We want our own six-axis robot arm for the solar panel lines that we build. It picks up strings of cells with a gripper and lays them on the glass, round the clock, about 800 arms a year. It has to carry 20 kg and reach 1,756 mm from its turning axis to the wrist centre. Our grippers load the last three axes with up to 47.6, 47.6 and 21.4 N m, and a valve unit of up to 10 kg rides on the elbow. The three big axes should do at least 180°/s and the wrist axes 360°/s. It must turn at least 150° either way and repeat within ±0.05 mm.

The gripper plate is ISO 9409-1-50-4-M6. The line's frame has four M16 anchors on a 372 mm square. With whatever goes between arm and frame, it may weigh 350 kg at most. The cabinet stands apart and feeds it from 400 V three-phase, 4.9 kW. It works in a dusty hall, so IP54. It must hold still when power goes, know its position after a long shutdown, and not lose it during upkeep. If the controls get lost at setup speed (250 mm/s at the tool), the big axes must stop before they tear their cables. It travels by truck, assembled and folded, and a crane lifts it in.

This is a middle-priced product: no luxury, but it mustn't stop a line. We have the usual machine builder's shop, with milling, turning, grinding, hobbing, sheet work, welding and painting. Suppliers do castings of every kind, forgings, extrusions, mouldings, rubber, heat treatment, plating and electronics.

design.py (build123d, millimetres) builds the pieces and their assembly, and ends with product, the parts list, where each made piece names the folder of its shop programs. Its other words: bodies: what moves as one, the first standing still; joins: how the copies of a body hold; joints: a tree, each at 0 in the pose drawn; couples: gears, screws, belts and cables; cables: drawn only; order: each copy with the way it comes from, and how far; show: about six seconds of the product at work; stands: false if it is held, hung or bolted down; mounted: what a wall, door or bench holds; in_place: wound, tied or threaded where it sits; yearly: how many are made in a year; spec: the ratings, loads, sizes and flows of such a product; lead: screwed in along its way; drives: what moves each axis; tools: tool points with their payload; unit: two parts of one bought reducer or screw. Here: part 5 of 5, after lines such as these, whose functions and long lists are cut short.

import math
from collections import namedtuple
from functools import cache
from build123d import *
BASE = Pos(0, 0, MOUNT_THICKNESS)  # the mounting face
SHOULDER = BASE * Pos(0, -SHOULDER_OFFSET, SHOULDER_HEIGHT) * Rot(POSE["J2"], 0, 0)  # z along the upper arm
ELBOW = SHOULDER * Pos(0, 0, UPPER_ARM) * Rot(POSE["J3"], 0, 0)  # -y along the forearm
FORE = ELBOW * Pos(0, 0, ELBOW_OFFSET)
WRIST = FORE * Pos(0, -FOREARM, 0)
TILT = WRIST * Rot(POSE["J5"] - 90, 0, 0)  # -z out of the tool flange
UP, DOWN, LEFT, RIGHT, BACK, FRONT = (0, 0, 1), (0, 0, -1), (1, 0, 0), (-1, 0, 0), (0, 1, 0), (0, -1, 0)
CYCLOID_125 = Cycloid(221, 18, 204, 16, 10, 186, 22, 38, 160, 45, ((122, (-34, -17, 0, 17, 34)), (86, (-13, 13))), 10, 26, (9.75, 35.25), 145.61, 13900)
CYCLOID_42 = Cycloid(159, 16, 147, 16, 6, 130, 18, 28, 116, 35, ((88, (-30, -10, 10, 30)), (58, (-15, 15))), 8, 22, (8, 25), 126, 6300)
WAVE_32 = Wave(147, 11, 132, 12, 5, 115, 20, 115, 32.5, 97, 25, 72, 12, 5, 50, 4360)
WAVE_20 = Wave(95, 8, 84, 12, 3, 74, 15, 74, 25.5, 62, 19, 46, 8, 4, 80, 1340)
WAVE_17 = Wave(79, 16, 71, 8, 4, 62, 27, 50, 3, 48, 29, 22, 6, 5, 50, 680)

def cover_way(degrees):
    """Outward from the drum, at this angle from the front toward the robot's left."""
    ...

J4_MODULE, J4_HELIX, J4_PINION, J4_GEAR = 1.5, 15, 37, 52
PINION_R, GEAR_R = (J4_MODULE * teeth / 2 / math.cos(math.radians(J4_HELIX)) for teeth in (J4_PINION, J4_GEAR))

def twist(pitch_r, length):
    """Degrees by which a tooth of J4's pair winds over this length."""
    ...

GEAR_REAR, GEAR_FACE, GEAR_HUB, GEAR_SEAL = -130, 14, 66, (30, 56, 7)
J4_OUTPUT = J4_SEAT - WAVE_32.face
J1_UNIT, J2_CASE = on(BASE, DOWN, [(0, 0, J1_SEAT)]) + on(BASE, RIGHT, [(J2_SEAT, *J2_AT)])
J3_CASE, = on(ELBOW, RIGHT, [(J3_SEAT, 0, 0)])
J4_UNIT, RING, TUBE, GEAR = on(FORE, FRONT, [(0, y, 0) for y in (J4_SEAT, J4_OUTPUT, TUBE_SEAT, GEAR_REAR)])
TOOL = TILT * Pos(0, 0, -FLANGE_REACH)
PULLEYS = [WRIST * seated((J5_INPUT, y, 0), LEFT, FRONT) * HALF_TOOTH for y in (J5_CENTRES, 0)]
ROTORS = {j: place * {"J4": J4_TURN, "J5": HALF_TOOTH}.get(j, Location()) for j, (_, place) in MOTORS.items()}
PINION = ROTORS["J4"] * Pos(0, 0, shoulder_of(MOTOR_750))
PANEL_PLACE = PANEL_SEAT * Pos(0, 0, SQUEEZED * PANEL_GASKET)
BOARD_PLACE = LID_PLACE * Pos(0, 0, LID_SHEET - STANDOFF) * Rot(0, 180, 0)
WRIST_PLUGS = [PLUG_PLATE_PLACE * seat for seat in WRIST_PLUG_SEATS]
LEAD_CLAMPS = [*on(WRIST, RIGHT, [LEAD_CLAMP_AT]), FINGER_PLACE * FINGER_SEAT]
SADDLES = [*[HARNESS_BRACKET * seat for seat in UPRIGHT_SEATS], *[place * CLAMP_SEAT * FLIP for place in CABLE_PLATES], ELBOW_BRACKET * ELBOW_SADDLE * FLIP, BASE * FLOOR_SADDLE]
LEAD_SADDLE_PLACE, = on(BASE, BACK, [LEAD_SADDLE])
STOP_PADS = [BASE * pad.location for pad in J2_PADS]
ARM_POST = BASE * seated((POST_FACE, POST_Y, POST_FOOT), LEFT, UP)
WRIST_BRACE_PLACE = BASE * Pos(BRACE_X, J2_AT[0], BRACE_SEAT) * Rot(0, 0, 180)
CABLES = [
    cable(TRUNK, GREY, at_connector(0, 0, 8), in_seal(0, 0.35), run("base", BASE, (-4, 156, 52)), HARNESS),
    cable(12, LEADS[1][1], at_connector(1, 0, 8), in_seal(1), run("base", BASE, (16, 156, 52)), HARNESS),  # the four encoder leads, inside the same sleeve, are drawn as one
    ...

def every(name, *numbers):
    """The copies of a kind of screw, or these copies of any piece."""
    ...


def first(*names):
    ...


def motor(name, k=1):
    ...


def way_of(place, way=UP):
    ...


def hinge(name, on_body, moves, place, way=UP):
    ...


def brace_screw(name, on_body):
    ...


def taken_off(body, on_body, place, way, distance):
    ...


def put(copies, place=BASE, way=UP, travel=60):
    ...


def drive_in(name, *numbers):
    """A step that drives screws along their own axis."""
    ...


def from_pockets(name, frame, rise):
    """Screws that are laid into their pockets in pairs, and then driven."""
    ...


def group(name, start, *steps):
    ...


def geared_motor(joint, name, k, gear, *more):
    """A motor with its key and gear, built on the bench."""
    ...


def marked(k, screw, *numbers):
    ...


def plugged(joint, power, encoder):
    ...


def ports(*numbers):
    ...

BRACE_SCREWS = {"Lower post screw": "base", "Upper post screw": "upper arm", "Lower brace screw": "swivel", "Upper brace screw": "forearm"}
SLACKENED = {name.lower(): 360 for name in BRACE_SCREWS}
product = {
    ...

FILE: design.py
    "joints": [
        hinge("J1", "base", "swivel", BASE), hinge("J2", "swivel", "upper arm", SHOULDER, LEFT), hinge("J3", "upper arm", "elbow", ELBOW, LEFT),
        hinge("J4", "elbow", "forearm", FORE * Pos(0, J4_OUTPUT, 0), FRONT), hinge("J5", "forearm", "tilt", WRIST, LEFT), hinge("J6", "tilt", "flange", TOOL, DOWN),
        hinge("J1 motor", "swivel", "J1 rotor", ROTORS["J1"], DOWN), hinge("J2 motor", "swivel", "J2 rotor", ROTORS["J2"], DOWN), hinge("J3 motor", "elbow", "J3 rotor", ROTORS["J3"], DOWN),
        hinge("J4 input", "elbow", "J4 input", J4_UNIT), hinge("J4 motor", "elbow", "J4 rotor", ROTORS["J4"]),
        hinge("J5 input", "forearm", "J5 input", PULLEYS[1]), hinge("J5 motor", "forearm", "J5 rotor", ROTORS["J5"]), hinge("J6 motor", "tilt", "J6 rotor", ROTORS["J6"]),
        *[brace_screw(name, body) for name, body in BRACE_SCREWS.items()],
        taken_off("post", "base", ARM_POST, BACK, 560), taken_off("brace", "swivel", WRIST_BRACE_PLACE, LEFT, 560),
    ],
    "couples": [
        {"follows": "J1 motor", "drive": "J1", "ratio": -CYCLOID_125.ratio, "between": ["Main input gear-1", "Main reducer carrier-1"], "unit": True},
        {"follows": "J2 motor", "drive": "J2", "ratio": CYCLOID_125.ratio, "between": ["Main input gear-2", "Main reducer carrier-2"], "unit": True},
        {"follows": "J3 motor", "drive": "J3", "ratio": -CYCLOID_42.ratio, "between": first("J3 input gear", "J3 reducer carrier"), "unit": True},
        {"follows": "J4 input", "drive": "J4", "ratio": -WAVE_32.ratio, "between": first("J4 wave generator", "J4 flexspline"), "unit": True},
        {"follows": "J4 motor", "drive": "J4 input", "ratio": -J4_GEAR / J4_PINION, "between": first("J4 pinion", "J4 gear")},
        {"follows": "J5 input", "drive": "J5", "ratio": -WAVE_20.ratio, "between": first("J5 wave generator", "J5 flexspline"), "unit": True},
        {"follows": "J5 motor", "drive": "J5 input", "between": first("Motor pulley", "Reducer pulley"), "belt": "Belt-1"},
        {"follows": "J6 motor", "drive": "J6", "ratio": -WAVE_17.ratio, "between": first("J6 wave generator", "J6 flexspline"), "unit": True},
    ],
    # Rated: the motor's torque through the gearing, at 80% (cycloidal) or 70% (strain wave), or what the reducer bears on average, if that is less.
    # Peak: the reducer's limit. At these speeds the motors of J1 to J3 turn 5,000 times a minute, and those of the wrist 5,500 to 5,900.
    # The J4 unit's bearing allows a moment of 580 N m, and bears 242 at rest with the full load. With that load the controller holds J2 and J3 to 7 rad/s2, which keeps it within.
    "drives": [{"joint": joint, "by": [f"{name} motor stator-{k}", f"{name} motor rotor-{k}"], "rated": rated, "peak": peak, "speed": speed, "brake": True} for joint, name, k, rated, peak, speed in (
        ("J1", "Main", 1, 1110, 3060, 206), ("J2", "Main", 2, 1110, 3060, 206), ("J3", "J3", 1, 385, 1030, 238), ("J4", "J4", 1, 108, 216, 480), ("J5", "J5", 1, 61, 96, 412), ("J6", "J6", 1, 22, 44, 705))],
    "tools": [{"on": "Tool flange-1", "at": [round(v, 2) for v in TOOL.position], "payload_kg": 20}],
    # Supplies, all from the cabinet, which holds the mains breaker, the six drives with their overload trips, and the two-channel stop circuit; a stop cuts the drives and the 24 V, and the brakes close.
    #   400 V three-phase drive outputs, power connector: J1 and J2 9 A (27 peak, 2.5 mm2) on its 40 A poles and 30 A plugs;
    #     on its 16 A poles J3 3.6 A (11 peak, 1 mm2), J4 2.2 A (7 peak, 0.5 mm2, 8 A plug), J5 1.3 A and J6 0.7 A (4 peak, 0.34 mm2, 8.5 A plugs). The cores have thin ETFE walls, for 600 V.
    #   24 V brake outputs, the power connector's other poles: J1 and J2 0.9 A, J3 0.7 A, J4 0.5 A, J5 and J6 0.3 A, each on a pair in its motor's power lead.
    #   5 V from each drive, encoder connector: 0.15 A and one data pair for each encoder, which also reports the winding's heat, in its shielded encoder lead.
    #   3.6 V from the battery board, fused at 0.1 A for each cell: 65 uA for each encoder's turn counter, on a third pair in that lead.
    #   Earth: a core in each power lead, and a lead from the power connector to the base's stud.
    # The sleeved harness carries the leads of J3 to J6 as far as the elbow. The wrist motors' own leads plug into it under the right cover.
    # There an encoder's three pairs and its shield take seven of a connector's eight contacts, and a motor's phases, earth and brake pair take six.
    "cables": CABLES,
    # The harness is laid under the floor saddle before the swivel goes on, and drawn on through the arm before the other saddles, the plugs and the foam
    "order": [
        {"put": ["Mounting plate-1"]}, put(every("Foot dowel", 1, 2)),
        group("swivel", "Swivel-1", put("Main case O-ring-1", J1_UNIT), put(every("Main reducer case", 1) + every("Main reducer carrier", 1), J1_UNIT, UP, 90), drive_in("J1 case screw"), put("Main carrier O-ring-1", J1_UNIT),
              put(every("Harness tie", 1, 2), BASE, DOWN), drive_in("Tie screw"), *marked(1, "J2 mark screw"), put("Harness bracket-1", BASE, RIGHT), drive_in("Harness bracket screw")),
        group("base", "Base-1", put("Saddle-6", travel=200), drive_in("Base saddle screw"), put("@swivel", travel=90), put(every("J1 carrier screw"), BASE, DOWN, 190)), put("@base"),
        geared_motor("J1", "Main", 1, "Main input gear-1", drive_in("J1 gear screw"), put("Main motor O-ring-1", ROTORS["J1"], UP, 110)), put("@J1 motor", travel=120), drive_in("J1 motor screw"),
        put("Main case O-ring-2", J2_CASE), put(every("Main reducer case", 2) + every("Main reducer carrier", 2), J2_CASE, UP, 90), drive_in("J2 case screw"), put("Main carrier O-ring-2", J2_CASE),
        geared_motor("J2", "Main", 2, "Main input gear-2", drive_in("J2 gear screw"), put("Main motor O-ring-2", ROTORS["J2"], UP, 110)), put("@J2 motor", BASE, LEFT, 120), drive_in("J2 motor screw"),
        put("Stop sleeve-1"), drive_in("J1 stop screw"), *[put(f"Stop pad-{k}", place, UP, 25) for k, place in enumerate(STOP_PADS, 1)],
        group("upper arm", "Upper arm-1", put("Stop sleeve-2", BASE, LEFT), drive_in("J3 stop screw"), put("J2 pointer-1", BASE, LEFT), drive_in("J2 pointer screw")), put("@upper arm", BASE, RIGHT), drive_in("J2 carrier screw"),
        group("elbow", "Elbow housing-1",
              put("J3 case O-ring-1", J3_CASE), put(first("J3 reducer case", "J3 reducer carrier"), J3_CASE, UP, 80), drive_in("J3 case screw"), put("J3 carrier O-ring-1", J3_CASE),
              geared_motor("J3", "J3", 1, "J3 input gear-1", drive_in("J3 gear screw"), put("J3 motor O-ring-1", ROTORS["J3"], UP, 90)), put("@J3 motor", BASE, LEFT, 100), drive_in("J3 motor screw"),
              put("Tube O-ring-1", TUBE, UP, 90), put("Cable tube-1", TUBE, UP, 110), drive_in("Cable tube screw"),
              group("J4 reducer", first("J4 circular spline", "J4 flexspline", "J4 wave generator"), put("J4 gear-1", GEAR, DOWN), drive_in("J4 gear screw"), put("J4 lip seal-1", GEAR, DOWN)),
              put("J4 case O-ring-1", J4_UNIT), put("@J4 reducer", J4_UNIT, UP, 110), drive_in("J4 case screw"),
              geared_motor("J4", "J4", 1, "J4 pinion-1", put("Pinion washer-1", PINION), drive_in("J4 pinion screw"), put("J4 motor O-ring-1", PINION)),
              {"put": ["@J4 motor"], "path": [[travel * v for v in way_of(PINION, DOWN)] for travel in (GEAR_FACE + 2, 54)], "lead": 360 / twist(PINION_R, 1), "at": list(PINION.position)}, drive_in("J4 motor screw"),
              put("J4 output ring-1", RING), drive_in("J4 output screw"), put("Forearm dowel-1", RING), *marked(2, "J3 mark screw"), *marked(3, "J4 mark screw", 1, 2), *marked(4, "J4 mark screw", 3, 4)),
        put("@elbow", BASE, LEFT), drive_in("J3 carrier screw"),
        put("Forearm O-ring-1", RING), put("Forearm-1", RING), *from_pockets("Forearm screw", FORE, 30),
        group("wrist", "Wrist fork-1", put("Wrist dowel-1", WRIST, BACK), put("Wrist O-ring-1", WRIST, BACK),
              put("Tilt housing-1", WRIST, FRONT, 120), put(first("J5 circular spline", "J5 flexspline", "J5 wave generator"), BASE, LEFT), drive_in("J5 case screw"), drive_in("J5 output screw"),
              put(first("J5 bearing outer ring", "J5 bearing inner ring"), BASE, RIGHT), put("J5 lip seal-1", BASE, RIGHT),
              put("J5 spigot-1", BASE, RIGHT), drive_in("J5 spigot screw"),  # the housing is still empty, so an anvil reaches the bearing's inner ring through the nose's opening
              group("nose", "J6 nose-1", put(every("Nose dowel", 1, 2)), put("Nose O-ring-1"), group("J6 motor", [*motor("J6"), "J6 motor rotor-1"], put("J6 motor key-1", ROTORS["J6"], LEFT, 15)),
                    put("@J6 motor"), drive_in("J6 motor screw")),
              put("@nose", TILT, DOWN, 120), drive_in("Nose screw"), put("J6 wave generator-1", TILT, DOWN), put("Cam washer-1", TILT, DOWN), drive_in("J6 cam screw"),
              put("Nose O-ring-2", TILT, DOWN), put(first("J6 circular spline", "J6 flexspline"), TILT, DOWN), put("Nose cap-1", TILT, DOWN), drive_in("J6 case screw"), put("Tool flange-1", TILT, DOWN), drive_in("Flange screw"),
              group("finger", "Lead finger-1", put("Lead clamp-2", LEAD_CLAMPS[1]), drive_in("Finger clamp screw")),
              {"put": ["@finger"], "path": [[4 * v for v in way_of(TILT, FRONT)], [60 * v for v in way_of(TILT, RIGHT)]]}, drive_in("Finger screw"),
              geared_motor("J5", "J5", 1, "J5 motor plate-1", drive_in("J5 motor screw"), put("Motor pulley-1", BASE, LEFT), put("Pulley washer-1", BASE, LEFT), drive_in("Motor pulley screw")),
              put("@J5 motor", BASE, LEFT, 130), put("Reducer pulley-1", BASE, LEFT), drive_in("Reducer pulley screw"),
              {"put": ["Belt-1"], "in_place": "wound"},  # it is looped over the flanged pulley, and slid sideways onto the plain one
              put(every("Plate washer", 1, 2, 3, 4), BASE, LEFT), drive_in("J5 plate screw")),
        put("@wrist", RING), *from_pockets("Wrist screw", FORE, 24), put("Tube insert-1", TUBE, DOWN, 30),
        put("Plug plate-1", BASE, RIGHT), drive_in("Plug plate screw"), *[put(copy, BASE, RIGHT) for copy in every("Wrist socket", 1, 2, 3, 4)], drive_in("Socket screw"),
        *[{"put": [f"Wrist plug-{k}"], "path": [[12 * v for v in way_of(place, RIGHT)], [40 * v for v in way_of(place)]]} for k, place in enumerate(WRIST_PLUGS, 1)], put("Lead clamp-1", BASE, RIGHT), drive_in("Lead clamp screw"),
        put("Wrist gasket-1", BASE, LEFT), put("Belt cover-1", BASE, LEFT), drive_in("Left cover screw"), put("Wrist gasket-2", BASE, RIGHT), put("Wrist cover-1", BASE, RIGHT), drive_in("Right cover screw"),
        *[step for k in (1, 2, 3) for step in plugged(f"J{k}", f"Power plug-{k}", f"Encoder plug-{k}")], *plugged("J4", "J4 plug-1", "J4 plug-2"), *ports(*range(1, 9)),
        put("Slot grommet-1", travel=50), put(every("Saddle", 1, 2), BASE, RIGHT), drive_in("Swivel saddle screw"), put("Lead saddle-1", LEAD_SADDLE_PLACE), drive_in("Lead saddle screw"),
        *[step for k in (1, 2) for step in (group(f"clamp {k}", f"Cable plate-{k}", put(f"Saddle-{k + 2}", SADDLES[k + 1]), drive_in("Arm saddle screw", 2 * k - 1, 2 * k)), put(f"@clamp {k}", BASE, RIGHT))],

        drive_in("Cable plate screw"),
        group("clamp 3", "Elbow bracket-1", put("Saddle-5", SADDLES[4]), drive_in("Elbow saddle screw")), put("@clamp 3", ELBOW), drive_in("Bracket screw"),
        group("panel", "Connector panel-1", put(every("Connector gasket", 1, 2), PANEL_PLACE), put(first("Power connector", "Encoder connector"), PANEL_PLACE), drive_in("Connector screw")),
        put("Box seal-1", BASE, BACK, 110), put("Seal plate-1", BASE, BACK, 110), drive_in("Seal plate screw"),
        put("Panel gasket-1", PANEL_PLACE), put("@panel", PANEL_PLACE), drive_in("Panel screw"), *[put(copy, BASE, RIGHT) for copy in first("Earth washer", "Earth lug", "Earth lock washer")], drive_in("Earth screw"),
        group("lid", "Battery lid-1", put(every("Standoff", 1, 2, 3, 4), PANEL_PLACE), put("Battery board-1", BOARD_PLACE), drive_in("Board screw")),
        put("Lid gasket-1", PANEL_PLACE), put("@lid", PANEL_PLACE), drive_in("Lid screw"),
        put("Left drum cover-1", BASE, cover_way(70), 200), drive_in("Left drum screw"), put("Right drum cover-1", BASE, cover_way(-70), 200), drive_in("Right drum screw"), drive_in("Front cover screw"),
        *[step for k in (1, 2, 3, 4) for step in (put(f"Foot washer-{k}"), drive_in("Holding-down screw", k))],
        put("Arm post-1", BASE, BACK, 260), put("Wrist brace-1", BASE, LEFT, 330), *[drive_in(name) for name in BRACE_SCREWS],
    ],
    "show": [
        {"move": SLACKENED, "seconds": 0.2},
        {"move": {"post off": 560, "brace off": 560}, "seconds": 0.5},
        {"move": {"J1": -75, "J2": 70, "J3": -60, "J5": -10, "J6": -75}, "seconds": 1.3},
        {"move": {"J2": 90, "J3": -55, "J5": -35}, "seconds": 0.6},
        {"move": {"J1": 0, "J2": 55, "J3": -85, "J4": 70, "J5": -40, "J6": 0}, "seconds": 1.1},
        {"move": {"J1": 100, "J2": 75, "J3": -65, "J4": 0, "J5": -10, "J6": 190}, "seconds": 1.1},
        {"move": {"J2": 100, "J3": -72, "J5": -28}, "seconds": 0.6},
        {"move": {"J1": 0, "J2": 0, "J3": 0, "J5": 0, "J6": 0}, "seconds": 1.4},
    ],
    "stands": False,
    "mounted": ["Mounting plate-1"],
    # The arm's 273 kg, and its mounting plate.
    "spec": {"grams": 273000 + 37500, "volts": 400, "watts": 4900, "ip": 54, "mates": [["Tool flange-1", "PCD 50"]],
             "loads": [{"on": "Tool flange-1", "newtons": 200, "way": [0, 0, -1]}, {"on": "Elbow housing-1", "newtons": 100, "way": [0, 0, -1]},
                       *[{"joint": joint, "newton_metres": allowed} for joint, allowed in (("J4", 47.6), ("J5", 47.6), ("J6", 21.4))]]},
}
